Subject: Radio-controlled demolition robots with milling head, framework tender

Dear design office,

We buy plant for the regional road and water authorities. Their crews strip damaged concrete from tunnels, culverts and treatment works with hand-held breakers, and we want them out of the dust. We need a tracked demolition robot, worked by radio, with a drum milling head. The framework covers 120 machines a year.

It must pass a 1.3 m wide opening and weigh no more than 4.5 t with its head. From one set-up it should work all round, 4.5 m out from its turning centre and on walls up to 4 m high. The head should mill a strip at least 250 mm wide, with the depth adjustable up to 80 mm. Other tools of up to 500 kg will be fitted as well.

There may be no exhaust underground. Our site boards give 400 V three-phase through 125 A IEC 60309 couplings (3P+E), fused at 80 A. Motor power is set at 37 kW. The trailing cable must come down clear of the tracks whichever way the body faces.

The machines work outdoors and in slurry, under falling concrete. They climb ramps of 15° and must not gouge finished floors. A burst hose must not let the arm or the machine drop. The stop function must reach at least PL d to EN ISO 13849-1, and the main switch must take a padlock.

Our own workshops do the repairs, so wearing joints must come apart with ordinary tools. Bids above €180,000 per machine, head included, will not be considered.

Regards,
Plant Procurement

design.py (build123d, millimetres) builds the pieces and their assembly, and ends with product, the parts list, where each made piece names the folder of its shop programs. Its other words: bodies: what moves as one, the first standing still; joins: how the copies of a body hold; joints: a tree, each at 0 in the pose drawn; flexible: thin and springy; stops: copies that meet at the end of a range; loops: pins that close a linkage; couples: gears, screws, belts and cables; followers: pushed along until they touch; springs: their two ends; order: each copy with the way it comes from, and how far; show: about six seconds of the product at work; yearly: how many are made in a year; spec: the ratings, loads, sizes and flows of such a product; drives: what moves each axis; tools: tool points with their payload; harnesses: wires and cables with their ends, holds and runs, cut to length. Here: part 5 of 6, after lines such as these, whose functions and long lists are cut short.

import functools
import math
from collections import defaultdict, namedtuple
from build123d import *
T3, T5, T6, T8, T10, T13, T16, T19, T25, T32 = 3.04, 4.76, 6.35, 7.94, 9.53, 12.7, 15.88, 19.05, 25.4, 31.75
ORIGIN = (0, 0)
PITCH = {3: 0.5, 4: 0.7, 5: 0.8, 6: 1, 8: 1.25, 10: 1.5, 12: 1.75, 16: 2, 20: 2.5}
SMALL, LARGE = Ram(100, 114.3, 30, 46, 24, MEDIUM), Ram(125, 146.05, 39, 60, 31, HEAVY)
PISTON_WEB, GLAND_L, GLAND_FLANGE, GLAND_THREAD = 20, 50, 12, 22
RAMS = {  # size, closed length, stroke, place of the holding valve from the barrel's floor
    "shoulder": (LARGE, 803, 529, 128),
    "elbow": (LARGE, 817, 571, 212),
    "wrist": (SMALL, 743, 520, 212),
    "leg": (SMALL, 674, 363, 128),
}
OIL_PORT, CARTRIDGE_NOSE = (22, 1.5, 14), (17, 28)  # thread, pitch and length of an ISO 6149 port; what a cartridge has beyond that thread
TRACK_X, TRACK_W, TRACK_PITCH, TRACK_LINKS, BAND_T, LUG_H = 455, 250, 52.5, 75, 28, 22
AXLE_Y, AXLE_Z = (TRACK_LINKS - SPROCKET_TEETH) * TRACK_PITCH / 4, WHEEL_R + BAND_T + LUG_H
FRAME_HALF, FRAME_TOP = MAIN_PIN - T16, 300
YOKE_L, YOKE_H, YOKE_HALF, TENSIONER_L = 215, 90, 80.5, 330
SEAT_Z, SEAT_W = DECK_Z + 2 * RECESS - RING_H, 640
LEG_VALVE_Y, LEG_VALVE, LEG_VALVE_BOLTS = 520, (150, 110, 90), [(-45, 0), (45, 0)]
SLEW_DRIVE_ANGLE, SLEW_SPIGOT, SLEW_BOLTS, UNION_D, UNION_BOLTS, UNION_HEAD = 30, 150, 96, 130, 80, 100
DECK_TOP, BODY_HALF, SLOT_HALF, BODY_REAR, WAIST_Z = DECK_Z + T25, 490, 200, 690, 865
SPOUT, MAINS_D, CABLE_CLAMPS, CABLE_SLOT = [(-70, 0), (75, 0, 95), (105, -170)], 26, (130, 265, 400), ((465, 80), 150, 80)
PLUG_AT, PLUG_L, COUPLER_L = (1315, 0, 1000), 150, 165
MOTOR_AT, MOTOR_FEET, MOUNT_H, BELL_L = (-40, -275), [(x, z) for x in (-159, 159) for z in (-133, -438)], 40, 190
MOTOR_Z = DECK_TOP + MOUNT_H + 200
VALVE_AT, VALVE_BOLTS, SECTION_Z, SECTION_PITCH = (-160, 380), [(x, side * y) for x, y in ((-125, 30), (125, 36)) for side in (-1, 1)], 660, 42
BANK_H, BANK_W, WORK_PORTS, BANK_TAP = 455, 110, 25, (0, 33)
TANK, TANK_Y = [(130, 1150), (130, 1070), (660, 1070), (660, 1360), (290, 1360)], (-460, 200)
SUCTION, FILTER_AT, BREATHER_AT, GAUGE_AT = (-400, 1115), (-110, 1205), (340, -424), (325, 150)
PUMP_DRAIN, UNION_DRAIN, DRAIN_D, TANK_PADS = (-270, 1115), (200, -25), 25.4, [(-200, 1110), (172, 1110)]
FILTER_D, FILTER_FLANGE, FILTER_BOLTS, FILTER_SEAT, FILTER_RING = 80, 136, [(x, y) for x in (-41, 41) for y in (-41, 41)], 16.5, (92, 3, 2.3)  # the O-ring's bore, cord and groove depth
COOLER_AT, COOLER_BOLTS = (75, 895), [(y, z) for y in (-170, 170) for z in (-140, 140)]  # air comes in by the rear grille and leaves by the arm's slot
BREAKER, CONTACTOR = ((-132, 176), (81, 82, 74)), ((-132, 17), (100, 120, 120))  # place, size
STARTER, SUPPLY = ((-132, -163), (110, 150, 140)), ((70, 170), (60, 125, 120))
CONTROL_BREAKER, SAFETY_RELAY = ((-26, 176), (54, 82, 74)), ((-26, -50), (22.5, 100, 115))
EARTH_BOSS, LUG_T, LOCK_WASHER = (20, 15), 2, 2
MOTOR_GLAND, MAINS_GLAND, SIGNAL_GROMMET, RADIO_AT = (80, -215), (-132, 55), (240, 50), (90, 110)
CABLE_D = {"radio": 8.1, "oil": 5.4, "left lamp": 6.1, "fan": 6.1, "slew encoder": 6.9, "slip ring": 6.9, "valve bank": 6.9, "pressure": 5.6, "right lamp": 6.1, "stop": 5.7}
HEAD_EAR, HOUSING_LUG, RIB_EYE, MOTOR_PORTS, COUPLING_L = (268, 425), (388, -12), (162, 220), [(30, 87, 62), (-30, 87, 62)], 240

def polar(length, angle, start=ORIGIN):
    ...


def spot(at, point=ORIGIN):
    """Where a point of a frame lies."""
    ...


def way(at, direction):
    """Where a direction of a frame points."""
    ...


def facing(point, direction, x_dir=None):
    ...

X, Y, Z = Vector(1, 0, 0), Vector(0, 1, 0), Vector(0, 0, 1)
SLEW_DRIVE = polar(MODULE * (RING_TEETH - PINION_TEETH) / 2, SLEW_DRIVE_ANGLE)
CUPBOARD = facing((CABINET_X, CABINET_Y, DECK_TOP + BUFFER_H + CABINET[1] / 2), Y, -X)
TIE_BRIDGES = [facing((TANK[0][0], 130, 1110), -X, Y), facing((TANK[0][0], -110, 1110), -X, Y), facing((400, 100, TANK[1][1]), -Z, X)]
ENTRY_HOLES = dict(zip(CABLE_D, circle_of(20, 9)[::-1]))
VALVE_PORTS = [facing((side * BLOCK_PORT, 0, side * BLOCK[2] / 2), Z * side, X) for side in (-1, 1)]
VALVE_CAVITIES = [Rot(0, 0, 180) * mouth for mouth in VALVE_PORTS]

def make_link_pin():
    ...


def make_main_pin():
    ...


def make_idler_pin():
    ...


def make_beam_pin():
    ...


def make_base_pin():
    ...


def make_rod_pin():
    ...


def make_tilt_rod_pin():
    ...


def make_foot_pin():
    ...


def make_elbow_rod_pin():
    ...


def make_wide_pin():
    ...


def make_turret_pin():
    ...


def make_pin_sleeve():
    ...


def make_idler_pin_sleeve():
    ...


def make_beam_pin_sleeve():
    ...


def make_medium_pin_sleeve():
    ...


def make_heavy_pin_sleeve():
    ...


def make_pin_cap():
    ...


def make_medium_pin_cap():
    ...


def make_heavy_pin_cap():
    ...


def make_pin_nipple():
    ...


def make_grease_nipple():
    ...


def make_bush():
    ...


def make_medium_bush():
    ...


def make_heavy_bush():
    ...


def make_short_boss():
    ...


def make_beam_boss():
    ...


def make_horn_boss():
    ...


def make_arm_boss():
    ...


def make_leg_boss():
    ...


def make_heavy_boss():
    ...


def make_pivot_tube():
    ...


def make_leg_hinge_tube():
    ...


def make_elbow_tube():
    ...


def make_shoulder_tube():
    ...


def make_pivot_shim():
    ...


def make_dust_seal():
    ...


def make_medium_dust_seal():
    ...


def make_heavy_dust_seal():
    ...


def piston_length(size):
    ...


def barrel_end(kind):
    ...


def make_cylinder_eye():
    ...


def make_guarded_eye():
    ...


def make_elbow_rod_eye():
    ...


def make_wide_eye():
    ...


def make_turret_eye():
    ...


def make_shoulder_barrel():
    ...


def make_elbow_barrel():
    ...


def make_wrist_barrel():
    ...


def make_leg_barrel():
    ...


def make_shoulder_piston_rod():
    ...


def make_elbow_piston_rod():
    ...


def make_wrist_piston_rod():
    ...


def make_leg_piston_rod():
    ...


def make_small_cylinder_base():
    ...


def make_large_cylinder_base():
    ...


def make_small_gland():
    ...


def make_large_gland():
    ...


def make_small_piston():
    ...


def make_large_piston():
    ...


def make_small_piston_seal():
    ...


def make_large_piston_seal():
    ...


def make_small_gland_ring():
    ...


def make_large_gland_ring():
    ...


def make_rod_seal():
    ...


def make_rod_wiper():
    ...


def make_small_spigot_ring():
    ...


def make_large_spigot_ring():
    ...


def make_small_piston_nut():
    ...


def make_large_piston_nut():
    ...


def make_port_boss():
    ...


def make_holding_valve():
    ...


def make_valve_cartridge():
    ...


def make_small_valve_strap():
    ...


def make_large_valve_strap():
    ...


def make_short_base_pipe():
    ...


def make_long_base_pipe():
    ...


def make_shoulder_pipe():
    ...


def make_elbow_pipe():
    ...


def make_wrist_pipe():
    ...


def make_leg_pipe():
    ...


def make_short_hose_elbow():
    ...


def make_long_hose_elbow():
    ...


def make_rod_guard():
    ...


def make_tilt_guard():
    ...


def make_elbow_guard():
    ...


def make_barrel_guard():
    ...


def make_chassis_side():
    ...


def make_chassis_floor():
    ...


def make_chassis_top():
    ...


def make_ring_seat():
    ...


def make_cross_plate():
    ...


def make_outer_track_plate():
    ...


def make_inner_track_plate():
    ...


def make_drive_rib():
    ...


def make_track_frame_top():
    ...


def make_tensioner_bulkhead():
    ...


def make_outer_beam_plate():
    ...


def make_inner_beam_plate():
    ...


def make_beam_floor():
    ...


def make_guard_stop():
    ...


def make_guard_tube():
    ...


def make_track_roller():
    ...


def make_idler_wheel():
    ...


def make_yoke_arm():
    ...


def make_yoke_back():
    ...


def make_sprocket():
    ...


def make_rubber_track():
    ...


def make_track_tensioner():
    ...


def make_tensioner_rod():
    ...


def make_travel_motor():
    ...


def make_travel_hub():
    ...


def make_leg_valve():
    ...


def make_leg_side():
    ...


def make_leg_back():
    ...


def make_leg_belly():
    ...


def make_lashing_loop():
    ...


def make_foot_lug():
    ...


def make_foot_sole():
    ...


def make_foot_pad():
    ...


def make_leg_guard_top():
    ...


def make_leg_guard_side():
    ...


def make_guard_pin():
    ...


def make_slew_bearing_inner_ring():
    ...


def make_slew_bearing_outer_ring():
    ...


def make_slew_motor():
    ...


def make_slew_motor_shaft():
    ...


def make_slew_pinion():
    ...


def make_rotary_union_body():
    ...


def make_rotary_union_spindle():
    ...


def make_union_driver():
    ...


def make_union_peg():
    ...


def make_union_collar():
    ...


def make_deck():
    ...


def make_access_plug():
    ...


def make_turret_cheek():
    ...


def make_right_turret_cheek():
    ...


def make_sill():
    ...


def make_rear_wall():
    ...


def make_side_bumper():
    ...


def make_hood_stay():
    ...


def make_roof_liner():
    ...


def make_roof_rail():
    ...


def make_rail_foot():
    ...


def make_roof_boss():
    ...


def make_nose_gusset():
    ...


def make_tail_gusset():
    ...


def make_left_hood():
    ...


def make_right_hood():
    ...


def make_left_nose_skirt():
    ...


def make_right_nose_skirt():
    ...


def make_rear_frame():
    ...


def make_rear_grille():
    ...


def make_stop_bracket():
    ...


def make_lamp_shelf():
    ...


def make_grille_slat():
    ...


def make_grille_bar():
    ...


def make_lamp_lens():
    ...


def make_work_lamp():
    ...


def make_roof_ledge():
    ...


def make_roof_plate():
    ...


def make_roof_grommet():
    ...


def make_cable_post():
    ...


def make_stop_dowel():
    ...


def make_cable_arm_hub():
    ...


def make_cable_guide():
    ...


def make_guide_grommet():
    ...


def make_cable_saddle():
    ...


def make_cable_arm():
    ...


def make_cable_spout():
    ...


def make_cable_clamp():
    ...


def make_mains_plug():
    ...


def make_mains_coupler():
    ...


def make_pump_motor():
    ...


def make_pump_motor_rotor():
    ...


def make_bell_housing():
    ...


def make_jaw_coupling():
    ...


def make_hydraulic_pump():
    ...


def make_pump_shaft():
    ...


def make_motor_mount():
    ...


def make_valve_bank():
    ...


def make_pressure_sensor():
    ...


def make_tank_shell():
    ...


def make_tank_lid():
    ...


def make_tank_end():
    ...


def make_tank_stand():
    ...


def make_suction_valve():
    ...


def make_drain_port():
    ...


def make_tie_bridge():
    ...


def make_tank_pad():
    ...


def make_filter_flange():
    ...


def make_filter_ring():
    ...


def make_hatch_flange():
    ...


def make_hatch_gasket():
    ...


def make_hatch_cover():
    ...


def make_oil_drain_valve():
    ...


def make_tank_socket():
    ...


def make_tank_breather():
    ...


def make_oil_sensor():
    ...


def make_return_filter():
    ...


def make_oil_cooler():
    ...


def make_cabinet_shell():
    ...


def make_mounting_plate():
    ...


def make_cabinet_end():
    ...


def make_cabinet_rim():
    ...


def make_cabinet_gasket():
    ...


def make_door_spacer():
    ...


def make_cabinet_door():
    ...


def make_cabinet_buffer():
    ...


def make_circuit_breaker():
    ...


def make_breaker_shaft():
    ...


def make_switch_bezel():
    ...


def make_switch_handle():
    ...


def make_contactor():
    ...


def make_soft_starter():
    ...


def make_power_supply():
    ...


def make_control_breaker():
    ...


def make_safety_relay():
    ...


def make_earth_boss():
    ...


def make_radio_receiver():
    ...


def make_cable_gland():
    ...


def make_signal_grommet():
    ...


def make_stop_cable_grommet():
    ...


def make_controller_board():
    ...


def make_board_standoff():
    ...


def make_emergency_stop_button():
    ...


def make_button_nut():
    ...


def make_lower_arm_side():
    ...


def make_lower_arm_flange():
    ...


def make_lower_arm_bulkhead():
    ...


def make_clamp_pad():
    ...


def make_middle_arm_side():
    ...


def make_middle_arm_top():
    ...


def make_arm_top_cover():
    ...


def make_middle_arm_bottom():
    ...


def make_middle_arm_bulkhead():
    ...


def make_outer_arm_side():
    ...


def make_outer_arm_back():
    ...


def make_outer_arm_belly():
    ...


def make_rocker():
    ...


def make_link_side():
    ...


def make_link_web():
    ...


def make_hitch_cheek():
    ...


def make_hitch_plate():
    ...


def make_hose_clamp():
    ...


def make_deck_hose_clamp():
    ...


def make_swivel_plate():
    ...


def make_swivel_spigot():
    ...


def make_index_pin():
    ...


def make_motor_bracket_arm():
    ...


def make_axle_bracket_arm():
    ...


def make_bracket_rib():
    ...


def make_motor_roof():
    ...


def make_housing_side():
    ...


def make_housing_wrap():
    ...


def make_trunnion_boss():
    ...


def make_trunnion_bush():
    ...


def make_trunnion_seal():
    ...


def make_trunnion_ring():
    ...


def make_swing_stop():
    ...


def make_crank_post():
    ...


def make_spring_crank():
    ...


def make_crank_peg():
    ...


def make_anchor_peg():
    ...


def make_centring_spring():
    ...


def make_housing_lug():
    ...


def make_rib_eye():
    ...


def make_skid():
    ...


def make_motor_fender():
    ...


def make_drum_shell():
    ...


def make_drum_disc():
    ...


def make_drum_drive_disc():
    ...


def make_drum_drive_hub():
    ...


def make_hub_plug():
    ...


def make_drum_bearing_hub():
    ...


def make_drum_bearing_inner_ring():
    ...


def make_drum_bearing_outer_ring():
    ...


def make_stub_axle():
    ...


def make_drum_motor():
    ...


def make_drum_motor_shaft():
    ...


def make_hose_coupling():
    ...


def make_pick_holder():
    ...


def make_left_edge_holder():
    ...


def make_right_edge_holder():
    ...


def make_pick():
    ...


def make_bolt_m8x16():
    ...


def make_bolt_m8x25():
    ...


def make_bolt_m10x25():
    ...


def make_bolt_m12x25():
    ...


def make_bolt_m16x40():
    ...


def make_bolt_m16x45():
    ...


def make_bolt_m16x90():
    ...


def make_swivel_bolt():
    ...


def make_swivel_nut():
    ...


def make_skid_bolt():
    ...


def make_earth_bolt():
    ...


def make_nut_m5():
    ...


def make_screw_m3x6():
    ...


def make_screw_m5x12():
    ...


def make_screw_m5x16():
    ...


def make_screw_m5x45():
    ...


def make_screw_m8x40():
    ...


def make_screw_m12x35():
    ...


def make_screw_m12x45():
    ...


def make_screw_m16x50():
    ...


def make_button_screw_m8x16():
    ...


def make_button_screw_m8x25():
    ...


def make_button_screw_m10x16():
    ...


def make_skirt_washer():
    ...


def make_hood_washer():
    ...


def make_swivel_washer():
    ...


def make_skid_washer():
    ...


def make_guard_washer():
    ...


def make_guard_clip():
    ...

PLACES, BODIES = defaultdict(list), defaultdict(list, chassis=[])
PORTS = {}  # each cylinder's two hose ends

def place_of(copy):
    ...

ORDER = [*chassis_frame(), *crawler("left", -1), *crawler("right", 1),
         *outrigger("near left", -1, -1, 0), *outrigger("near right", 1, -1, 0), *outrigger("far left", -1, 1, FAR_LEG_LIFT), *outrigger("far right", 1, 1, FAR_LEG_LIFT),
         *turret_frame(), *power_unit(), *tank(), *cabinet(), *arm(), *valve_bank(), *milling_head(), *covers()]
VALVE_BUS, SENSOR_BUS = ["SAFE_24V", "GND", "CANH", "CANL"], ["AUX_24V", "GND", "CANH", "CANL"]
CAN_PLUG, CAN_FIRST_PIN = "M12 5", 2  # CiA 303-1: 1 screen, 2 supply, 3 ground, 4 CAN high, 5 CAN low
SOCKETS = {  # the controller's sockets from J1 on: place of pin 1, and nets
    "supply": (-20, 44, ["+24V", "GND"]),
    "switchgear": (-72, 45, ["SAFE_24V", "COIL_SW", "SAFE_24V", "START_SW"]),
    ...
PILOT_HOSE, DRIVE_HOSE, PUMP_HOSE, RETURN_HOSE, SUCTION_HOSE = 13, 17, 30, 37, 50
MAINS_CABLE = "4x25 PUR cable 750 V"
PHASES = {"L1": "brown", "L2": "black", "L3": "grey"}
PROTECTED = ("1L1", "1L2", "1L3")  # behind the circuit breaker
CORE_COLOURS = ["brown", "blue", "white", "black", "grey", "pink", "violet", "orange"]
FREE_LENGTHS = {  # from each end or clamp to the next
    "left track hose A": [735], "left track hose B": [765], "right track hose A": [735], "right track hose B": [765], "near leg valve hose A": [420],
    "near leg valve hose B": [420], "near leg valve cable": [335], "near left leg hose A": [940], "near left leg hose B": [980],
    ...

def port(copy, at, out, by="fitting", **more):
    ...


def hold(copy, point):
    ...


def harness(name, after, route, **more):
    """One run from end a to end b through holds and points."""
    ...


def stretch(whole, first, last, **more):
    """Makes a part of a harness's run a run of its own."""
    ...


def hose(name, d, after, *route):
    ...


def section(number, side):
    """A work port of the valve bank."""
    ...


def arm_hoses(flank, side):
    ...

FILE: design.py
def turret_hoses():
    after, rear = "Pressure sensor-1", BODY_REAR + 50
    return [hose("suction hose", SUCTION_HOSE, after, port("Suction valve-1", (TANK[0][0] - 30, *SUCTION), -X), (-200, -335, 1145), port("Hydraulic pump-1", (-410, MOTOR_AT[1], MOTOR_Z + 85), Z)),
            hose("pressure hose", PUMP_HOSE, after, port("Hydraulic pump-1", (-410, MOTOR_AT[1] + 75, 800), Y), (-410, 170, 800), port("Valve bank-1", (VALVE_AT[0] - 80, VALVE_AT[1], 786), -X)),
            hose("load-sensing hose", PILOT_HOSE, after, port("Hydraulic pump-1", (-372, MOTOR_AT[1] + 75, 800), Y), (-372, 170, 800),
                 port("Valve bank-1", (VALVE_AT[0] - 80, VALVE_AT[1] - 40, 786), -X)),
            hose("pump drain hose", DRIVE_HOSE, after, port("Hydraulic pump-1", (-330, MOTOR_AT[1] + 35, MOTOR_Z + 85), Z), (-170, -250, 1110),
                 port("Drain port-1", (TANK[0][0] - 25, *PUMP_DRAIN), -X)),
            hose("union drain hose", PILOT_HOSE, "@tank", port("Rotary union spindle-1", (UNION_HEAD / 2, UNION_DRAIN[1], 870), X), port("Drain port-2", (*UNION_DRAIN, TANK[1][1] - 25), -Z)),
            hose("return hose", RETURN_HOSE, after, section(9, 1), (-62, 112, 1028), (175, 15, 1015), port("Oil cooler-1", (BODY_REAR, 0, 1015), -X)),
            hose("filter hose", RETURN_HOSE, after, port("Oil cooler-1", (rear, 215, COOLER_AT[1] + 162.5), Z), (rear, 165, 1195), (rear, 55, 1255),
                 port("Return filter-1", (rear, *polar(FILTER_D / 2 + 2, 30, FILTER_AT)), (0, *polar(1, 30)))),
            *[hose(f"slew hose {line}", DRIVE_HOSE, after, section(7, side), port("Slew motor-1", (SLEW_DRIVE[0] - 60, SLEW_DRIVE[1] - 25 * side, 954), -X)) for line, side in LINES],
            *[hose(f"{use} feed {line}", DRIVE_HOSE, after, section(number, side), port("Rotary union spindle-1", (-22 * side, UNION_HEAD / 2, 618 + SECTION_PITCH * number), Y))
              for number, use in enumerate(("left track", "right track", "legs"), 4) for line, side in LINES]]


def chassis_hoses():
    def union(side, end, z):
        return port("Rotary union body-1", (22 * side, end * math.sqrt((UNION_D / 2) ** 2 - 22 ** 2), z), Y * end)

    after, found = "Rotary union body-1", []
    for number, (name, side) in enumerate((("left", -1), ("right", 1)), 1):
        found += [hose(f"{name} track hose {line}", DRIVE_HOSE, after, union(side, 1, 295 + 15 * lane), (60 * side, 500, 295 + 15 * lane),
                       port(f"Travel motor-{number}", (side * (TRACK_X - FRAME_HALF - 100), AXLE_Y + 25 * lane, AXLE_Z + 35), X * -side)) for line, lane in LINES]
        found.append(hose(f"{name} track drain hose", PILOT_HOSE, after, union(side, 1, 340), (90 * side, 500, 325),
                          port(f"Travel motor-{number}", (side * (TRACK_X - FRAME_HALF - 100), AXLE_Y, AXLE_Z + 56), X * -side)))
    for number, (name, end) in enumerate((("near", -1), ("far", 1)), 1):
        valve, inner, outer = f"Leg valve-{number}", end * (LEG_VALVE_Y - LEG_VALVE[1] / 2), end * (LEG_VALVE_Y + LEG_VALVE[1] / 2)
        found += [hose(f"{name} leg valve hose {line}", DRIVE_HOSE, after, union(side, end, 440), port(valve, (40 * side, inner, 430), Y * -end)) for line, side in LINES]
        found.append(harness(f"{name} leg valve cable", after, [port(after, (0, end * UNION_D / 2, 380), Y * end, CAN_PLUG), port(valve, (0, inner, 410), Y * -end, CAN_PLUG)],
                             cables=[control_cable("4x0.75 screened twisted-pair cable", 6.9, VALVE_BUS, [CAN_FIRST_PIN] * 2)]))
        for hand, side in (("left", -1), ("right", 1)):
            for (line, lane), nipple in zip(LINES, PORTS[f"{name} {hand} leg"][::end]):
                x, y = side * (45 - 17 * lane), nipple["at"][1]
                found.append(hose(f"{name} {hand} leg hose {line}", DRIVE_HOSE, after, port(valve, (x, outer, 420), Y * end),
                                  (x - 60 * side, end * 790, 400 + 30 * side * end), (x - 85 * side, y - end * 120, 400 + 40 * side * end), (side * 140, y, 440), nipple | {"after": f"@{name} {hand} leg cylinder"}))
    return found


def control_cable(kind, d, nets, first_pins=(1, 1)):
    return {"kind": kind, "d": d, "from": "a", "to": "b", "cores": [[net, *(str(first + k) for first in first_pins), colour, 0.1] for k, (net, colour) in enumerate(zip(nets, CORE_COLOURS))]}


def socket(name):
    return {"board": "Controller board-1", "ref": f"J{list(SOCKETS).index(name) + 1}", "keyed": "coloured housing and a label"}


def inside(*point):
    return spot(CUPBOARD, point)


def terminals(name, unit, side, depth=60, pitch=28):
    """A row of screw terminals on the top (1) or underside (-1) of a unit in the cabinet."""
    return port(f"{name}-1", inside(unit[0][0], unit[0][1] + side * unit[1][1] / 2, depth), Z * side, "ferrule", row=tuple(-X), pitch=pitch)


def earth(number, out):
    bolt = f"Earth bolt-{number}"
    return port(bolt, spot(place_of(bolt), (0, 0, -LUG_T)), out, "ring M8", row=way(place_of(bolt), Z))


def phase_wires(start, end, size, amps, nets=PHASES):
    return [[net, f"{start}.{pin}", f"{end}.{pin}", f"{size} mm2 {colour} 600 V", amps] for pin, (net, colour) in enumerate(zip(nets, PHASES.values()), 1)]


def power_cable(name, after, route, nets, lugs, bend, stud):
    """A 4 x 25 cable whose jacket ends inside the cabinet."""
    made = harness(name, after, route)
    made["ends"] |= {"lugs": lugs, "earth": stud}
    made["runs"] += [["b", FREE_LENGTHS[name][-2], "lugs"], ["b", FREE_LENGTHS[name][-1], bend, "earth"]]
    cores = [[net, str(pin), str(pin), colour, MOTOR_AMPS] for pin, (net, colour) in enumerate(zip(nets, PHASES.values()), 1)] + [["PE", "4", "4", "green-yellow", 0]]
    return made | {"cables": [{"kind": MAINS_CABLE, "d": MAINS_D, "from": "a", "to": "b", "cores": cores}],
                   "wires": [*phase_wires("b", "lugs", 25, MOTOR_AMPS, nets), ["PE", "b.4", "earth.1", "25 mm2 green-yellow 600 V"]]}

def power_wiring():
    def relay(depth):
        return terminals("Safety relay", SAFETY_RELAY, 1, depth, 5) | {"row": tuple(Y)}

    def contactor_side(depth):
        return port("Contactor-1", inside(CONTACTOR[0][0] + CONTACTOR[1][0] / 2, 45, depth), -X, "ferrule", row=tuple(Z), pitch=10)

    plug_x, _, plug_z = PLUG_AT
    mains = power_cable("mains lead", "Mains plug-1", [
        port("Mains coupler-1", PLUG_AT, Z, "heavy-duty 4", drawn="Mains plug-1", amps=125, mm2=35), hold("Cable clamp-6", (0, 0, 20)), (1262, 0, 1544),
        *[hold(f"Cable clamp-{n}", (0, 0, 20)) for n in (5, 4, 3)], (560, 0, 1567), (470, 25, 1495), (470, 115, 1405), (530, 225, 1390), inside(MAINS_GLAND[0], 320, MAINS_GLAND[1]),
        {"by": "strip", "body": "turret", "at": inside(MAINS_GLAND[0], 295, MAINS_GLAND[1]), "along": tuple(-Z)}],
        PHASES, terminals("Circuit breaker", BREAKER, 1, 50), inside(-75, 255, 50), earth(1, X))
    motor = power_cable("motor cable", "@cabinet", [
        port("Pump motor-1", (315, MOTOR_AT[1] + 265, 780), Y, "lead"), inside(*MOTOR_GLAND, -20),
        {"by": "strip", "body": "turret", "at": inside(*MOTOR_GLAND, 20), "along": tuple(Y)}],
        "UVW", terminals("Soft starter", STARTER, -1), inside(130, -215, 70), earth(3, Z))
    feed = harness("supply feed", "@cabinet", [terminals("Control breaker", CONTROL_BREAKER, 1, 50, 18), terminals("Power supply", SUPPLY, 1, 70, 10)],
                   wires=[*phase_wires("a", "b", 2.5, 1, ("2L1", "2L2", "2L3")), ["PE", "b.4", "earth.1", "2.5 mm2 green-yellow 600 V"]])
    feed["ends"]["earth"] = earth(2, X)
    feed["runs"].append(["b", FREE_LENGTHS["supply feed"][1], "earth"])
    # It belongs to the site, and is drawn only as far as it hangs from the cable arm
    trailing = harness("trailing cable", "Mains plug-1", [
        port("Mains plug-1", (plug_x, 0, plug_z - PLUG_L - COUPLER_L), -Z, "heavy-duty 4", drawn="Mains coupler-1", amps=125, mm2=35), (plug_x, 120, 330),
        {"by": "open", "body": "cable arm", "at": (plug_x, 500, 70), "out": (0, *polar(1, 160))}], cables=[{"kind": MAINS_CABLE, "d": MAINS_D, "from": "a", "to": "b", "amps": MOTOR_AMPS}])
    switchgear = harness("switchgear wires", "@cabinet", [socket("switchgear"), contactor_side(80)],
                         wires=[[net, f"a.{pin}", to, f"0.75 mm2 {colour}", 0.4] for pin, (net, to, colour) in enumerate(zip(SOCKETS["switchgear"][2], ("b.1", "b.2", "c.1", "c.2"), CORE_COLOURS), 1)])
    switchgear["ends"]["c"] = port("Soft starter-1", inside(STARTER[0][0] + STARTER[1][0] / 2, -110, 85), -X, "ferrule", row=tuple(Z), pitch=10)
    switchgear["runs"].append(["a", FREE_LENGTHS["switchgear wires"][1], "c"])
    return [stretch(mains, "hold 1", "hold 4", cover="red sleeve"), trailing, motor, feed, switchgear,
            harness("breaker links", "@cabinet", [terminals("Circuit breaker", BREAKER, -1, 54), terminals("Contactor", CONTACTOR, 1, 54)], wires=phase_wires("a", "b", 25, MOTOR_AMPS, PROTECTED)),
            harness("control tap", "@cabinet", [terminals("Circuit breaker", BREAKER, -1, 26), terminals("Control breaker", CONTROL_BREAKER, -1, 40, 18)], wires=phase_wires("a", "b", 10, 1, PROTECTED)),
            harness("safety wires", "@cabinet", [socket("safety"), relay(68)],
                    wires=[[net, f"a.{pin}", f"b.{pin}", f"1 mm2 {colour}", 5 if pin < 3 else 0.1] for pin, (net, colour) in enumerate(zip(SOCKETS["safety"][2], CORE_COLOURS), 1)]),
            harness("feedback wires", "@cabinet", [relay(30), contactor_side(30)],
                    wires=[[f"FEEDBACK{pin}", f"a.{pin}", f"b.{pin}", f"0.75 mm2 {colour}", 0.1] for pin, colour in enumerate(CORE_COLOURS[:2], 1)]),
            harness("frame earth strap", "Earth bolt-6", [earth(5, -Y), earth(6, -Z)], wires=[["PE", "a.1", "b.1", "16 mm2 green-yellow 600 V"]]),
            harness("door earth wire", "@cabinet", [earth(4, Z), earth(7, Z)], wires=[["PE", "a.1", "b.1", "6 mm2 green-yellow 600 V"]]),
            harness("starter links", "@cabinet", [terminals("Contactor", CONTACTOR, -1), terminals("Soft starter", STARTER, 1)], wires=phase_wires("a", "b", 25, MOTOR_AMPS, ("T1", "T2", "T3"))),
            harness("24 V wires", "@cabinet", [socket("supply"), terminals("Power supply", SUPPLY, -1, 70, 10)],
                    wires=[["+24V", "a.1", "b.1", "2.5 mm2 red", 11.5], ["GND", "a.2", "b.2", "2.5 mm2 blue", 11.5]])]


def control_wiring():
    bank = Pos(*VALVE_AT, DECK_TOP + BANK_H)
    lamps = [port(f"Work lamp-{n}", spot(place_of(f"Work lamp-{n}"), (30, y, 170)), X, "Deutsch 2") for n, y in ((1, 40), (2, -40))]
    bus, pair = "4x0.75 screened twisted-pair cable", "2x1 cable"
    ties = [{"tie": f"Tie bridge-{n}", "at": spot(at, (0, 0, 10.2)), "along": way(at, X)} for n, at in enumerate(TIE_BRIDGES, 1)]
    cables = {  # kind, amps, way beyond the front grommet, far end
        "radio": ("8x0.5 screened twisted-pair cable", 0.2, [(110, 305, 1255)], port("Radio receiver-1", spot(place_of("Radio receiver-1"), (60, 0, 32)), -X, "Deutsch 8")),
        "oil": ("3x0.5 cable", 0.1, [(130, 230, 1260), (230, 160, 1365)], port("Oil sensor-1", (GAUGE_AT[0] - 17, GAUGE_AT[1], TANK[3][1] + 26), -X, "lead")),
        "left lamp": (pair, 1.1, [(105, 235, 1150), *ties[:2], (20, -200, 1100), (-250, -205, 1050)], lamps[0]),
        "fan": (pair, 4.2, [(110, 245, 1110), (170, 175, 1040), ties[2]], port("Oil cooler-1", (BODY_REAR - 60, COOLER_AT[0], COOLER_AT[1] - 35), -X, "Deutsch 2")),
        "slew encoder": (bus, 0.1, [(90, 285, 1100), (90, 285, 950)], port("Slew motor-1", (*polar(60, 120, SLEW_DRIVE), 890), (*polar(1, 120), 0), CAN_PLUG)),
        "slip ring": (bus, 1.5, [(60, 290, 1100), (20, 220, 925)], port("Rotary union spindle-1", (0, 40, SEAT_Z + 406), Y, CAN_PLUG)),
        "valve bank": (bus, 3, [(-30, 400, 1190)], port("Valve bank-1", spot(bank, (45, BANK_TAP[1], 0)), Z, CAN_PLUG)),
        "pressure": ("2x0.5 screened cable", 0.1, [(-70, 405, 1230)], port("Pressure sensor-1", spot(bank, (*BANK_TAP, 50)), Z, "M12 4")),
        "right lamp": (pair, 1.1, [(-20, 420, 1260), (-280, 380, 1200)], lamps[1]),
        "stop": ("4x0.5 cable", 0.1, [], port("Emergency stop button-1", spot(place_of("Emergency stop button-1"), (0, 0, -45)), -X, "screw", row=tuple(Z), pitch=5)),
    }
    found = []
    for name, (kind, amps, points, end) in cables.items():
        x, y, nets = SOCKETS[name]
        entry = "Stop cable grommet-1" if name == "stop" else "Signal grommet-1"
        grip = {"by": entry, "at": spot(place_of(entry), (*ENTRY_HOLES.get(name, ORIGIN), -T3 / 2)), "along": way(place_of(entry), Z)}
        rise = [inside(-30, 70, 70), inside(-72, 130, 40), inside(-80, 235, 25), inside(-130, 250, 16)] if name == "stop" else [inside(142 + x / 3, 110, 60 - y / 3)]
        cable = control_cable(kind, CABLE_D[name], nets[:int(kind[0])], (1, CAN_FIRST_PIN if end["by"] == CAN_PLUG else 1))
        for core in cable["cores"][:2]:  # the pair that carries the load
            core[4] = amps
        found.append(harness(f"{name} cable", "@cabinet", [socket(name), *rise, grip, *points, end], cables=[cable]))
    return found


# Supply rails
#   400 V 3~ 66 A: site board (fuses, earth-leakage breaker) > trailing cable > plug > mains lead > 80 A breaker (main switch) > contactor > soft starter > motor cable > pump motor
#   earth: mains lead > cabinet, and from welded bosses of their own to motor, power supply, door and frame
#   24 V 15 A: 80 A breaker > control tap > 6 A breaker > supply feed > power supply > 24 V wires > controller, which fuses it four ways
#   SAFE_24V 6.3 A: controller > safety wires > the safety relay's two contacts in series; it feeds the contactor's coil, the starter and all valves, so a stop cuts every drive
#   stop channels 1 and 2: safety relay > stop cable > a contact of the stop button > radio cable > a stop relay of the radio > safety relay
#   the safety relay starts only while the contactor's mirror contact is shut (feedback wires)
#   5 V 0.5 A: converter on the controller, for its processor and CAN transceiver
# Drivers and inputs
#   contactor Q1 and starter Q2 (switchgear wires), fan Q3 (fan cable), lamps Q4 (lamp cables)
#   CAN: radio, valve bank (arm, tool, tracks, slew), slew encoder, and through the slip ring the two leg valves
#   pressure 4 to 20 mA, oil temperature and level: analogue inputs
#   the spring brakes of slew and tracks are lifted by the oil that drives them
LINES, MOTOR_AMPS = (("A", -1), ("B", 1)), 66
HARNESSES = [*chassis_hoses(), *turret_hoses(), *arm_hoses("near", -1), *arm_hoses("far", 1), *power_wiring(), *control_wiring()]


def copies(name, piece):
    return [at * piece for at in PLACES[name]]


if __name__ == "__main__":
    assembly = Compound(children=[
        *copies("Beam pin", make_beam_pin()),  # Beam pin
        *copies("Link pin", make_link_pin()),  # Link pin
        *copies("Main pin", make_main_pin()),  # Main pin
        *copies("Wide pin", make_wide_pin()),  # Wide pin
        *copies("Turret pin", make_turret_pin()),  # Turret pin
        *copies("Idler pin", make_idler_pin()),  # Idler pin
        *copies("Base pin", make_base_pin()),  # Base pin
        *copies("Rod pin", make_rod_pin()),  # Rod pin
        *copies("Tilt rod pin", make_tilt_rod_pin()),  # Tilt rod pin
        *copies("Foot pin", make_foot_pin()),  # Foot pin
        *copies("Elbow rod pin", make_elbow_rod_pin()),  # Elbow rod pin
        *copies("Pin sleeve", make_pin_sleeve()),  # Pin sleeve
        *copies("Idler pin sleeve", make_idler_pin_sleeve()),  # Idler pin sleeve
        *copies("Beam pin sleeve", make_beam_pin_sleeve()),  # Beam pin sleeve
        *copies("Medium pin sleeve", make_medium_pin_sleeve()),  # Medium pin sleeve
        *copies("Heavy pin sleeve", make_heavy_pin_sleeve()),  # Heavy pin sleeve
        *copies("Pin cap", make_pin_cap()),  # Pin cap
        *copies("Medium pin cap", make_medium_pin_cap()),  # Medium pin cap
        *copies("Heavy pin cap", make_heavy_pin_cap()),  # Heavy pin cap
        *copies("Pin nipple", make_pin_nipple()),  # Pin nipple
        *copies("Grease nipple", make_grease_nipple()),  # Grease nipple
        *copies("Bush", make_bush()),  # Bush
        *copies("Medium bush", make_medium_bush()),  # Medium bush
        *copies("Heavy bush", make_heavy_bush()),  # Heavy bush
        *copies("Short boss", make_short_boss()),  # Short boss
        *copies("Beam boss", make_beam_boss()),  # Beam boss
        *copies("Horn boss", make_horn_boss()),  # Horn boss
        *copies("Arm boss", make_arm_boss()),  # Arm boss
        *copies("Leg boss", make_leg_boss()),  # Leg boss
        *copies("Heavy boss", make_heavy_boss()),  # Heavy boss
        *copies("Pivot tube", make_pivot_tube()),  # Pivot tube
        *copies("Leg hinge tube", make_leg_hinge_tube()),  # Leg hinge tube
        *copies("Elbow tube", make_elbow_tube()),  # Elbow tube
        *copies("Shoulder tube", make_shoulder_tube()),  # Shoulder tube
        *copies("Pivot shim", make_pivot_shim()),  # Pivot shim
        *copies("Dust seal", make_dust_seal()),  # Dust seal
        *copies("Medium dust seal", make_medium_dust_seal()),  # Medium dust seal
        *copies("Heavy dust seal", make_heavy_dust_seal()),  # Heavy dust seal
        *copies("Cylinder eye", make_cylinder_eye()),  # Cylinder eye
        *copies("Guarded eye", make_guarded_eye()),  # Guarded eye
        *copies("Elbow rod eye", make_elbow_rod_eye()),  # Elbow rod eye
        *copies("Wide eye", make_wide_eye()),  # Wide eye
        *copies("Turret eye", make_turret_eye()),  # Turret eye
        *copies("Shoulder barrel", make_shoulder_barrel()),  # Shoulder barrel
        *copies("Elbow barrel", make_elbow_barrel()),  # Elbow barrel
        *copies("Wrist barrel", make_wrist_barrel()),  # Wrist barrel
        *copies("Leg barrel", make_leg_barrel()),  # Leg barrel
        *copies("Shoulder piston rod", make_shoulder_piston_rod()),  # Shoulder piston rod
        *copies("Elbow piston rod", make_elbow_piston_rod()),  # Elbow piston rod
        *copies("Wrist piston rod", make_wrist_piston_rod()),  # Wrist piston rod
        *copies("Leg piston rod", make_leg_piston_rod()),  # Leg piston rod
        *copies("Small cylinder base", make_small_cylinder_base()),  # Small cylinder base
        *copies("Large cylinder base", make_large_cylinder_base()),  # Large cylinder base
        *copies("Small gland", make_small_gland()),  # Small gland
        *copies("Large gland", make_large_gland()),  # Large gland
        *copies("Small piston", make_small_piston()),  # Small piston
        *copies("Large piston", make_large_piston()),  # Large piston
        *copies("Small piston seal", make_small_piston_seal()),  # Small piston seal
        *copies("Large piston seal", make_large_piston_seal()),  # Large piston seal
        *copies("Small gland ring", make_small_gland_ring()),  # Small gland ring
        *copies("Large gland ring", make_large_gland_ring()),  # Large gland ring
        *copies("Rod seal", make_rod_seal()),  # Rod seal
        *copies("Rod wiper", make_rod_wiper()),  # Rod wiper
        *copies("Small spigot ring", make_small_spigot_ring()),  # Small spigot ring
        *copies("Large spigot ring", make_large_spigot_ring()),  # Large spigot ring
        *copies("Small piston nut", make_small_piston_nut()),  # Small piston nut
        *copies("Large piston nut", make_large_piston_nut()),  # Large piston nut
        *copies("Port boss", make_port_boss()),  # Port boss
        *copies("Short base pipe", make_short_base_pipe()),  # Short base pipe
        *copies("Long base pipe", make_long_base_pipe()),  # Long base pipe
        *copies("Shoulder pipe", make_shoulder_pipe()),  # Shoulder pipe
        *copies("Elbow pipe", make_elbow_pipe()),  # Elbow pipe
        *copies("Wrist pipe", make_wrist_pipe()),  # Wrist pipe
        *copies("Leg pipe", make_leg_pipe()),  # Leg pipe
        *copies("Holding valve", make_holding_valve()),  # Holding valve
        *copies("Valve cartridge", make_valve_cartridge()),  # Valve cartridge
        *copies("Small valve strap", make_small_valve_strap()),  # Small valve strap
        *copies("Large valve strap", make_large_valve_strap()),  # Large valve strap
        *copies("Short hose elbow", make_short_hose_elbow()),  # Short hose elbow
        *copies("Long hose elbow", make_long_hose_elbow()),  # Long hose elbow
        *copies("Rod guard", make_rod_guard()),  # Rod guard
        *copies("Tilt guard", make_tilt_guard()),  # Tilt guard
        *copies("Elbow guard", make_elbow_guard()),  # Elbow guard
        *copies("Barrel guard", make_barrel_guard()),  # Barrel guard
        *copies("Chassis side", make_chassis_side()),  # Chassis side
        *copies("Chassis floor", make_chassis_floor()),  # Chassis floor
        *copies("Chassis top", make_chassis_top()),  # Chassis top
        *copies("Ring seat", make_ring_seat()),  # Ring seat
        *copies("Cross plate", make_cross_plate()),  # Cross plate
        *copies("Outer track plate", make_outer_track_plate()),  # Outer track plate
        *copies("Inner track plate", make_inner_track_plate()),  # Inner track plate
        *copies("Drive rib", make_drive_rib()),  # Drive rib
        *copies("Track frame top", make_track_frame_top()),  # Track frame top
        *copies("Tensioner bulkhead", make_tensioner_bulkhead()),  # Tensioner bulkhead
        *copies("Outer beam plate", make_outer_beam_plate()),  # Outer beam plate
        *copies("Inner beam plate", make_inner_beam_plate()),  # Inner beam plate
        *copies("Beam floor", make_beam_floor()),  # Beam floor
        *copies("Guard stop", make_guard_stop()),  # Guard stop
        *copies("Guard tube", make_guard_tube()),  # Guard tube
        *copies("Track roller", make_track_roller()),  # Track roller
        *copies("Idler wheel", make_idler_wheel()),  # Idler wheel
        *copies("Yoke arm", make_yoke_arm()),  # Yoke arm
        *copies("Yoke back", make_yoke_back()),  # Yoke back
        *copies("Sprocket", make_sprocket()),  # Sprocket
        *copies("Rubber track", make_rubber_track()),  # Rubber track
        *copies("Track tensioner", make_track_tensioner()),  # Track tensioner
        *copies("Tensioner rod", make_tensioner_rod()),  # Tensioner rod
        *copies("Travel motor", make_travel_motor()),  # Travel motor
        *copies("Travel hub", make_travel_hub()),  # Travel hub
        *copies("Leg valve", make_leg_valve()),  # Leg valve
        *copies("Leg side", make_leg_side()),  # Leg side
        *copies("Leg back", make_leg_back()),  # Leg back
        *copies("Leg belly", make_leg_belly()),  # Leg belly
        *copies("Lashing loop", make_lashing_loop()),  # Lashing loop
        *copies("Foot lug", make_foot_lug()),  # Foot lug
        *copies("Foot sole", make_foot_sole()),  # Foot sole
        *copies("Foot pad", make_foot_pad()),  # Foot pad
        *copies("Leg guard top", make_leg_guard_top()),  # Leg guard top
        *copies("Leg guard side", make_leg_guard_side()),  # Leg guard side
        *copies("Guard pin", make_guard_pin()),  # Guard pin
        *copies("Slew bearing inner ring", make_slew_bearing_inner_ring()),  # Slew bearing inner ring
        *copies("Slew bearing outer ring", make_slew_bearing_outer_ring()),  # Slew bearing outer ring
        *copies("Slew motor", make_slew_motor()),  # Slew motor
        *copies("Slew motor shaft", make_slew_motor_shaft()),  # Slew motor shaft
        *copies("Slew pinion", make_slew_pinion()),  # Slew pinion
        *copies("Rotary union body", make_rotary_union_body()),  # Rotary union body
        *copies("Rotary union spindle", make_rotary_union_spindle()),  # Rotary union spindle
        *copies("Union driver", make_union_driver()),  # Union driver
        *copies("Union peg", make_union_peg()),  # Union peg
        *copies("Union collar", make_union_collar()),  # Union collar
        *copies("Deck", make_deck()),  # Deck
        *copies("Access plug", make_access_plug()),  # Access plug
        *copies("Turret cheek", make_turret_cheek()),  # Turret cheek
        *copies("Right turret cheek", make_right_turret_cheek()),  # Right turret cheek
        *copies("Sill", make_sill()),  # Sill
        *copies("Rear wall", make_rear_wall()),  # Rear wall
        *copies("Side bumper", make_side_bumper()),  # Side bumper
        *copies("Hood stay", make_hood_stay()),  # Hood stay
        *copies("Roof liner", make_roof_liner()),  # Roof liner
        *copies("Roof rail", make_roof_rail()),  # Roof rail
        *copies("Rail foot", make_rail_foot()),  # Rail foot
        *copies("Roof boss", make_roof_boss()),  # Roof boss
        *copies("Nose gusset", make_nose_gusset()),  # Nose gusset
        *copies("Tail gusset", make_tail_gusset()),  # Tail gusset
        *copies("Left hood", make_left_hood()),  # Left hood
        *copies("Right hood", make_right_hood()),  # Right hood
        *copies("Left nose skirt", make_left_nose_skirt()),  # Left nose skirt
        *copies("Right nose skirt", make_right_nose_skirt()),  # Right nose skirt
        *copies("Rear frame", make_rear_frame()),  # Rear frame
        *copies("Rear grille", make_rear_grille()),  # Rear grille
        *copies("Stop bracket", make_stop_bracket()),  # Stop bracket
        *copies("Lamp shelf", make_lamp_shelf()),  # Lamp shelf
        *copies("Grille slat", make_grille_slat()),  # Grille slat
        *copies("Grille bar", make_grille_bar()),  # Grille bar
        *copies("Lamp lens", make_lamp_lens()),  # Lamp lens
        *copies("Work lamp", make_work_lamp()),  # Work lamp
        *copies("Roof ledge", make_roof_ledge()),  # Roof ledge
        *copies("Roof plate", make_roof_plate()),  # Roof plate
        *copies("Roof grommet", make_roof_grommet()),  # Roof grommet
        *copies("Cable post", make_cable_post()),  # Cable post
        *copies("Stop dowel", make_stop_dowel()),  # Stop dowel
        *copies("Cable arm hub", make_cable_arm_hub()),  # Cable arm hub
        *copies("Cable guide", make_cable_guide()),  # Cable guide
        *copies("Guide grommet", make_guide_grommet()),  # Guide grommet
        *copies("Cable saddle", make_cable_saddle()),  # Cable saddle
        *copies("Cable arm", make_cable_arm()),  # Cable arm
        *copies("Cable spout", make_cable_spout()),  # Cable spout
        *copies("Cable clamp", make_cable_clamp()),  # Cable clamp
        *copies("Mains plug", make_mains_plug()),  # Mains plug
        *copies("Mains coupler", make_mains_coupler()),  # Mains coupler
        *copies("Pump motor", make_pump_motor()),  # Pump motor
        *copies("Pump motor rotor", make_pump_motor_rotor()),  # Pump motor rotor
        *copies("Bell housing", make_bell_housing()),  # Bell housing
        *copies("Jaw coupling", make_jaw_coupling()),  # Jaw coupling
        *copies("Hydraulic pump", make_hydraulic_pump()),  # Hydraulic pump
        *copies("Pump shaft", make_pump_shaft()),  # Pump shaft
        *copies("Motor mount", make_motor_mount()),  # Motor mount
        *copies("Valve bank", make_valve_bank()),  # Valve bank
        *copies("Pressure sensor", make_pressure_sensor()),  # Pressure sensor
        *copies("Tank shell", make_tank_shell()),  # Tank shell
        *copies("Tank lid", make_tank_lid()),  # Tank lid
        *copies("Tank end", make_tank_end()),  # Tank end
        *copies("Tank stand", make_tank_stand()),  # Tank stand
        *copies("Suction valve", make_suction_valve()),  # Suction valve
        *copies("Drain port", make_drain_port()),  # Drain port
        *copies("Tie bridge", make_tie_bridge()),  # Tie bridge
        *copies("Tank pad", make_tank_pad()),  # Tank pad
        *copies("Filter flange", make_filter_flange()),  # Filter flange
        *copies("Filter ring", make_filter_ring()),  # Filter ring
        *copies("Hatch flange", make_hatch_flange()),  # Hatch flange
        *copies("Hatch gasket", make_hatch_gasket()),  # Hatch gasket
        *copies("Hatch cover", make_hatch_cover()),  # Hatch cover
        *copies("Oil drain valve", make_oil_drain_valve()),  # Oil drain valve
        *copies("Tank socket", make_tank_socket()),  # Tank socket
        *copies("Tank breather", make_tank_breather()),  # Tank breather
        *copies("Oil sensor", make_oil_sensor()),  # Oil sensor
        *copies("Return filter", make_return_filter()),  # Return filter
        *copies("Oil cooler", make_oil_cooler()),  # Oil cooler
        *copies("Cabinet shell", make_cabinet_shell()),  # Cabinet shell
        *copies("Mounting plate", make_mounting_plate()),  # Mounting plate
        *copies("Cabinet end", make_cabinet_end()),  # Cabinet end
        *copies("Cabinet rim", make_cabinet_rim()),  # Cabinet rim
        *copies("Cabinet gasket", make_cabinet_gasket()),  # Cabinet gasket
        *copies("Door spacer", make_door_spacer()),  # Door spacer
        *copies("Cabinet door", make_cabinet_door()),  # Cabinet door
        *copies("Cabinet buffer", make_cabinet_buffer()),  # Cabinet buffer
        *copies("Circuit breaker", make_circuit_breaker()),  # Circuit breaker
        *copies("Breaker shaft", make_breaker_shaft()),  # Breaker shaft
        *copies("Switch bezel", make_switch_bezel()),  # Switch bezel
        *copies("Switch handle", make_switch_handle()),  # Switch handle
        *copies("Contactor", make_contactor()),  # Contactor
        *copies("Soft starter", make_soft_starter()),  # Soft starter
        *copies("Power supply", make_power_supply()),  # Power supply
        *copies("Control breaker", make_control_breaker()),  # Control breaker
        *copies("Safety relay", make_safety_relay()),  # Safety relay
        *copies("Earth boss", make_earth_boss()),  # Earth boss
        *copies("Radio receiver", make_radio_receiver()),  # Radio receiver
        *copies("Cable gland", make_cable_gland()),  # Cable gland
        *copies("Signal grommet", make_signal_grommet()),  # Signal grommet
        *copies("Stop cable grommet", make_stop_cable_grommet()),  # Stop cable grommet
        *copies("Controller board", make_controller_board()),  # Controller board
        *copies("Board standoff", make_board_standoff()),  # Board standoff
        *copies("Emergency stop button", make_emergency_stop_button()),  # Emergency stop button
        *copies("Button nut", make_button_nut()),  # Button nut
        *copies("Lower arm side", make_lower_arm_side()),  # Lower arm side
        *copies("Lower arm flange", make_lower_arm_flange()),  # Lower arm flange
        *copies("Lower arm bulkhead", make_lower_arm_bulkhead()),  # Lower arm bulkhead
        *copies("Clamp pad", make_clamp_pad()),  # Clamp pad
        *copies("Middle arm side", make_middle_arm_side()),  # Middle arm side
        *copies("Middle arm top", make_middle_arm_top()),  # Middle arm top
        *copies("Arm top cover", make_arm_top_cover()),  # Arm top cover
        *copies("Middle arm bottom", make_middle_arm_bottom()),  # Middle arm bottom
        *copies("Middle arm bulkhead", make_middle_arm_bulkhead()),  # Middle arm bulkhead
        *copies("Outer arm side", make_outer_arm_side()),  # Outer arm side
        *copies("Outer arm back", make_outer_arm_back()),  # Outer arm back
        *copies("Outer arm belly", make_outer_arm_belly()),  # Outer arm belly
        *copies("Rocker", make_rocker()),  # Rocker
        *copies("Link side", make_link_side()),  # Link side
        *copies("Link web", make_link_web()),  # Link web
        *copies("Hitch cheek", make_hitch_cheek()),  # Hitch cheek
        *copies("Hitch plate", make_hitch_plate()),  # Hitch plate
        *copies("Hose clamp", make_hose_clamp()),  # Hose clamp
        *copies("Deck hose clamp", make_deck_hose_clamp()),  # Deck hose clamp
        *copies("Swivel plate", make_swivel_plate()),  # Swivel plate
        *copies("Swivel spigot", make_swivel_spigot()),  # Swivel spigot
        *copies("Index pin", make_index_pin()),  # Index pin
        *copies("Motor bracket arm", make_motor_bracket_arm()),  # Motor bracket arm
        *copies("Axle bracket arm", make_axle_bracket_arm()),  # Axle bracket arm
        *copies("Bracket rib", make_bracket_rib()),  # Bracket rib
        *copies("Motor roof", make_motor_roof()),  # Motor roof
        *copies("Housing side", make_housing_side()),  # Housing side
        *copies("Housing wrap", make_housing_wrap()),  # Housing wrap
        *copies("Trunnion boss", make_trunnion_boss()),  # Trunnion boss
        *copies("Trunnion bush", make_trunnion_bush()),  # Trunnion bush
        *copies("Trunnion seal", make_trunnion_seal()),  # Trunnion seal
        *copies("Trunnion ring", make_trunnion_ring()),  # Trunnion ring
        *copies("Swing stop", make_swing_stop()),  # Swing stop
        *copies("Crank post", make_crank_post()),  # Crank post
        *copies("Spring crank", make_spring_crank()),  # Spring crank
        *copies("Crank peg", make_crank_peg()),  # Crank peg
        *copies("Anchor peg", make_anchor_peg()),  # Anchor peg
        *copies("Centring spring", make_centring_spring()),  # Centring spring
        *copies("Housing lug", make_housing_lug()),  # Housing lug
        *copies("Rib eye", make_rib_eye()),  # Rib eye
        *copies("Skid", make_skid()),  # Skid
        *copies("Motor fender", make_motor_fender()),  # Motor fender
        *copies("Drum shell", make_drum_shell()),  # Drum shell
        *copies("Drum disc", make_drum_disc()),  # Drum disc
        *copies("Drum drive disc", make_drum_drive_disc()),  # Drum drive disc
        *copies("Drum drive hub", make_drum_drive_hub()),  # Drum drive hub
        *copies("Hub plug", make_hub_plug()),  # Hub plug
        *copies("Drum bearing hub", make_drum_bearing_hub()),  # Drum bearing hub
        *copies("Drum bearing inner ring", make_drum_bearing_inner_ring()),  # Drum bearing inner ring
        *copies("Drum bearing outer ring", make_drum_bearing_outer_ring()),  # Drum bearing outer ring
        *copies("Stub axle", make_stub_axle()),  # Stub axle
        *copies("Drum motor", make_drum_motor()),  # Drum motor
        *copies("Drum motor shaft", make_drum_motor_shaft()),  # Drum motor shaft
        *copies("Hose coupling", make_hose_coupling()),  # Hose coupling
        *copies("Pick holder", make_pick_holder()),  # Pick holder
        *copies("Left edge holder", make_left_edge_holder()),  # Left edge holder
        *copies("Right edge holder", make_right_edge_holder()),  # Right edge holder
        *copies("Pick", make_pick()),  # Pick
        *copies("Bolt M8x16", make_bolt_m8x16()),  # Bolt M8x16
        *copies("Bolt M8x25", make_bolt_m8x25()),  # Bolt M8x25
        *copies("Bolt M10x25", make_bolt_m10x25()),  # Bolt M10x25
        *copies("Bolt M12x25", make_bolt_m12x25()),  # Bolt M12x25
        *copies("Bolt M16x40", make_bolt_m16x40()),  # Bolt M16x40
        *copies("Bolt M16x45", make_bolt_m16x45()),  # Bolt M16x45
        *copies("Bolt M16x90", make_bolt_m16x90()),  # Bolt M16x90
        *copies("Swivel bolt", make_swivel_bolt()),  # Swivel bolt
        *copies("Swivel nut", make_swivel_nut()),  # Swivel nut
        *copies("Skid bolt", make_skid_bolt()),  # Skid bolt
        *copies("Earth bolt", make_earth_bolt()),  # Earth bolt
        *copies("Nut M5", make_nut_m5()),  # Nut M5
        *copies("Screw M3x6", make_screw_m3x6()),  # Screw M3x6
        *copies("Screw M5x12", make_screw_m5x12()),  # Screw M5x12
        *copies("Screw M5x16", make_screw_m5x16()),  # Screw M5x16
        *copies("Screw M5x45", make_screw_m5x45()),  # Screw M5x45
        *copies("Screw M8x40", make_screw_m8x40()),  # Screw M8x40
        *copies("Screw M12x35", make_screw_m12x35()),  # Screw M12x35
        *copies("Screw M12x45", make_screw_m12x45()),  # Screw M12x45
        *copies("Screw M16x50", make_screw_m16x50()),  # Screw M16x50
        *copies("Button screw M8x16", make_button_screw_m8x16()),  # Button screw M8x16
        *copies("Button screw M8x25", make_button_screw_m8x25()),  # Button screw M8x25
        *copies("Button screw M10x16", make_button_screw_m10x16()),  # Button screw M10x16
        *copies("Skirt washer", make_skirt_washer()),  # Skirt washer
        *copies("Hood washer", make_hood_washer()),  # Hood washer
        *copies("Swivel washer", make_swivel_washer()),  # Swivel washer
        *copies("Skid washer", make_skid_washer()),  # Skid washer
        *copies("Guard washer", make_guard_washer()),  # Guard washer
        *copies("Guard clip", make_guard_clip()),  # Guard clip
    ])

S235, S355, ALLOY, WEAR, IRON, BRONZE = "mild steel S235", "structural steel S355", "alloy steel 42CrMo4", "wear steel 450 HB", "ductile iron", "phosphor bronze"
WHITE, BLUE, DARK, RED, BLACK, GREY, MOTOR_BLUE = (f"{colour} paint" for colour in ("#e4e0d3", "#1f2466", "#25282e", "#a5401f", "#151515", "#b4afa4", "#35597d"))
WHITE_PLASTIC, BLACK_PLASTIC, GREY_PLASTIC, RED_PLASTIC, AMBER = (f"{colour} plastic" for colour in ("#e4e0d3", "#151515", "#a9a29a", "#c0282e", "#c8682a"))
STEEL, ZINC, RUBBER = "steel", "zinc steel", "black rubber"


def thread(male, d, pitch, start, end):
    return {"male": male, "d": d, "pitch": pitch, "from": start, "to": end}


def tapped(d, points, start, end):
    return [thread(False, d, PITCH[d], (*point, start), (*point, end)) for point in points]


def stud(d, length):
    return [thread(True, d, PITCH[d], (0, 0, 0), (0, 0, -length))]


def fitting_threads(male, size, faces=(Location(),), spare=0):
    d, pitch, length = size
    return [thread(male, d, pitch, spot(face), spot(face, (0, 0, -length - spare))) for face in faces]

def barrel_thread(kind):
    return [thread(False, RAMS[kind][0][0] + 5, 2, (0, 0, barrel_end(kind)), (0, 0, barrel_end(kind) - GLAND_THREAD))]


def gland_thread(size):
    return [thread(True, size[0] + 5, 2, (0, 0, -GLAND_THREAD), (0, 0, -5))]


def rod_thread(kind):
    return [thread(True, RAMS[kind][0][2], 2, (0, 0, 0.5 - piston_length(RAMS[kind][0])), (0, 0, -PISTON_WEB))]


def nut_thread(size):
    return [thread(False, size[2], 2, (0, 0, 0), (0, 0, size[4]))]


def made(folder, material, finish, threads=None):
    return {"folder": folder, "material": material, "finish": finish} | ({"threads": threads} if threads else {})


def bought(name, material, finish, grams, threads=None):
    return {"bought": name, "material": material, "finish": finish, "grams": grams} | ({"threads": threads} if threads else {})


MOTOR_THREADS = fitting_threads(False, OIL_PORT, [facing(at, Y) for at in MOTOR_PORTS], 3)
VALVE_THREADS = fitting_threads(False, OIL_PORT, VALVE_PORTS + VALVE_CAVITIES, 3)
product = {
    "name": "Tracked demolition robot with a concrete milling head",
    "yearly": 120,
    "pieces": {
        "Beam pin": made("beam_pin", ALLOY, STEEL),
        "Link pin": made("link_pin", ALLOY, STEEL),
        "Main pin": made("main_pin", ALLOY, STEEL),
        "Wide pin": made("wide_pin", ALLOY, STEEL),
        "Turret pin": made("turret_pin", ALLOY, STEEL),
        "Idler pin": made("idler_pin", ALLOY, STEEL),
        "Base pin": made("base_pin", ALLOY, STEEL),
        "Rod pin": made("rod_pin", ALLOY, STEEL),
        "Tilt rod pin": made("tilt_rod_pin", ALLOY, STEEL),
        "Foot pin": made("foot_pin", ALLOY, STEEL),
        "Elbow rod pin": made("elbow_rod_pin", ALLOY, STEEL),
        "Pin sleeve": made("pin_sleeve", ALLOY, STEEL),
        "Idler pin sleeve": made("idler_pin_sleeve", ALLOY, STEEL),
        "Beam pin sleeve": made("beam_pin_sleeve", ALLOY, STEEL),
        "Medium pin sleeve": made("medium_pin_sleeve", ALLOY, STEEL),
        "Heavy pin sleeve": made("heavy_pin_sleeve", ALLOY, STEEL),
        "Pin cap": made("pin_cap", S355, ZINC),
        "Medium pin cap": made("medium_pin_cap", S355, ZINC),
        "Heavy pin cap": made("heavy_pin_cap", S355, ZINC),
        "Pin nipple": bought("flush grease nipple DIN 3405 in an M16 plug", "steel", ZINC, 32, stud(16, 16)),
        "Grease nipple": bought("flush grease nipple DIN 3405 A, M8", "steel", ZINC, 4, stud(8, 7)),
        "Bush": made("bush", BRONZE, "bronze"),
        "Medium bush": made("medium_bush", BRONZE, "bronze"),
        "Heavy bush": made("heavy_bush", BRONZE, "bronze"),
        "Short boss": made("short_boss", S355, WHITE),
        "Beam boss": made("beam_boss", S355, DARK),
        "Horn boss": made("horn_boss", S355, WHITE),
        "Arm boss": made("arm_boss", S355, WHITE),
        "Leg boss": made("leg_boss", S355, WHITE),
        "Heavy boss": made("heavy_boss", S355, WHITE),
        "Pivot tube": made("pivot_tube", S355, WHITE),
        "Leg hinge tube": made("leg_hinge_tube", S355, DARK),
        "Elbow tube": made("elbow_tube", S355, WHITE),
        "Shoulder tube": made("shoulder_tube", S355, WHITE),
        "Pivot shim": bought("hardened pin shim 45 x 75, picked to fit, 0.9 nominal", "spring steel", STEEL, 21),
        "Dust seal": bought("pin dust seal 45 x 55 x 4", "TPU", RUBBER, 4),
        "Medium dust seal": bought("pin dust seal 50 x 60 x 4", "TPU", RUBBER, 5),
        "Heavy dust seal": bought("pin dust seal 60 x 70 x 4", "TPU", RUBBER, 6),
        "Cylinder eye": made("cylinder_eye", S355, RED),
        "Guarded eye": made("guarded_eye", S355, RED),
        "Elbow rod eye": made("elbow_rod_eye", S355, RED),
        "Wide eye": made("wide_eye", S355, RED),
        "Turret eye": made("turret_eye", S355, RED),
        "Shoulder barrel": made("shoulder_barrel", S355, RED, barrel_thread("shoulder")),
        "Elbow barrel": made("elbow_barrel", S355, RED, barrel_thread("elbow")),
        "Wrist barrel": made("wrist_barrel", S355, RED, barrel_thread("wrist")),
        "Leg barrel": made("leg_barrel", S355, DARK, barrel_thread("leg")),
        "Shoulder piston rod": made("shoulder_piston_rod", S355, "chrome", rod_thread("shoulder")),
        "Elbow piston rod": made("elbow_piston_rod", S355, "chrome", rod_thread("elbow")),
        "Wrist piston rod": made("wrist_piston_rod", S355, "chrome", rod_thread("wrist")),
        "Leg piston rod": made("leg_piston_rod", S355, "chrome", rod_thread("leg")),
        "Small cylinder base": made("small_cylinder_base", S355, RED),
        "Large cylinder base": made("large_cylinder_base", S355, RED),
        "Small gland": made("small_gland", IRON, STEEL, gland_thread(SMALL)),
        "Large gland": made("large_gland", IRON, STEEL, gland_thread(LARGE)),
        "Small piston": made("small_piston", IRON, STEEL),
        "Large piston": made("large_piston", IRON, STEEL),
        "Small piston seal": bought("compact piston seal with guide rings 100 x 85 x 9", "rubber NBR", RUBBER, 25),
        "Large piston seal": bought("compact piston seal with guide rings 125 x 110 x 9", "rubber NBR", RUBBER, 32),
        "Small gland ring": bought("ORING 94x3.5", "rubber NBR", RUBBER, 4),
        "Large gland ring": bought("ORING 119x3.5", "rubber NBR", RUBBER, 5),
        "Rod seal": bought("U-cup lip seal 60 x 70 x 8", "TPU", RUBBER, 9),
        "Rod wiper": bought("metal-cased lip wiper 60 x 70 x 6", "TPU", RUBBER, 12),
        "Small spigot ring": bought("ORING 32x2", "rubber NBR", RUBBER, 1),
        "Large spigot ring": bought("ORING 41x2", "rubber NBR", RUBBER, 1),
        "Small piston nut": bought("hexagon nut M30x2, class 10, with thread lock", "steel", STEEL, 220, nut_thread(SMALL)),
        "Large piston nut": bought("hexagon nut M39x2, class 10, with thread lock", "steel", STEEL, 490, nut_thread(LARGE)),
        "Port boss": made("port_boss", S355, RED),
        "Short base pipe": made("short_base_pipe", S235, RED),
        "Long base pipe": made("long_base_pipe", S235, RED),
        "Shoulder pipe": made("shoulder_pipe", S235, RED),
        "Elbow pipe": made("elbow_pipe", S235, RED),
        "Wrist pipe": made("wrist_pipe", S235, RED),
        "Leg pipe": made("leg_pipe", S235, DARK),
        "Holding valve": bought("weld-in body of a dual counterbalance valve, cross-piloted, sockets for 16 mm pipe, 350 bar", S355, RED, 1130, VALVE_THREADS),
        "Valve cartridge": bought("counterbalance cartridge M22x1.5 with O-rings, 4.5:1, 90 L/min, 350 bar, set to 270 bar", "steel", ZINC, 80, fitting_threads(True, OIL_PORT)),
        "Small valve strap": bought("heavy band clamp 20 wide, 113 to 121", "stainless steel", STEEL, 55) | {"flexible": True},
        "Large valve strap": bought("heavy band clamp 20 wide, 140 to 150", "stainless steel", STEEL, 68) | {"flexible": True},
        "Short hose elbow": bought("swivel elbow M22x1.5 ISO 6149 with O-ring, 400 bar", "steel", ZINC, 170, fitting_threads(True, OIL_PORT)),
        "Long hose elbow": bought("long swivel elbow M22x1.5 ISO 6149 with O-ring, 400 bar", "steel", ZINC, 370, fitting_threads(True, OIL_PORT)),
        "Rod guard": made("rod_guard", S235, BLUE),
        "Tilt guard": made("tilt_guard", S235, BLUE),
        "Elbow guard": made("elbow_guard", S235, BLUE),
        "Barrel guard": made("barrel_guard", S235, BLUE),
        "Chassis side": made("chassis_side", S355, DARK),
        "Chassis floor": made("chassis_floor", S355, DARK),
        "Chassis top": made("chassis_top", S355, DARK),
        "Ring seat": made("ring_seat", S355, DARK),
        "Cross plate": made("cross_plate", S355, DARK),
        "Outer track plate": made("outer_track_plate", S355, DARK),
        "Inner track plate": made("inner_track_plate", S355, DARK),
        "Drive rib": made("drive_rib", S355, DARK),
        "Track frame top": made("track_frame_top", S355, DARK),
        "Tensioner bulkhead": made("tensioner_bulkhead", S355, DARK),
        "Outer beam plate": made("outer_beam_plate", S355, DARK),
        "Inner beam plate": made("inner_beam_plate", S355, DARK),
        "Beam floor": made("beam_floor", S355, DARK),
        "Guard stop": made("guard_stop", S355, DARK),
        "Guard tube": made("guard_tube", S355, DARK),
        "Track roller": made("track_roller", "steel C45", STEEL),
        "Idler wheel": made("idler_wheel", S355, DARK),
        "Yoke arm": made("yoke_arm", S355, DARK),
        "Yoke back": made("yoke_back", S355, DARK),
        "Sprocket": made("sprocket", WEAR, DARK),
        "Rubber track": bought("rubber track belt 250 x 52.5 x 75 with steel cores", "rubber NR", RUBBER, 105000),
        "Track tensioner": bought("track tensioner: grease cylinder with fill valve and recoil spring, 330 long", "steel", BLACK, 7250, tapped(16, [ORIGIN], TENSIONER_L, TENSIONER_L - 25)),
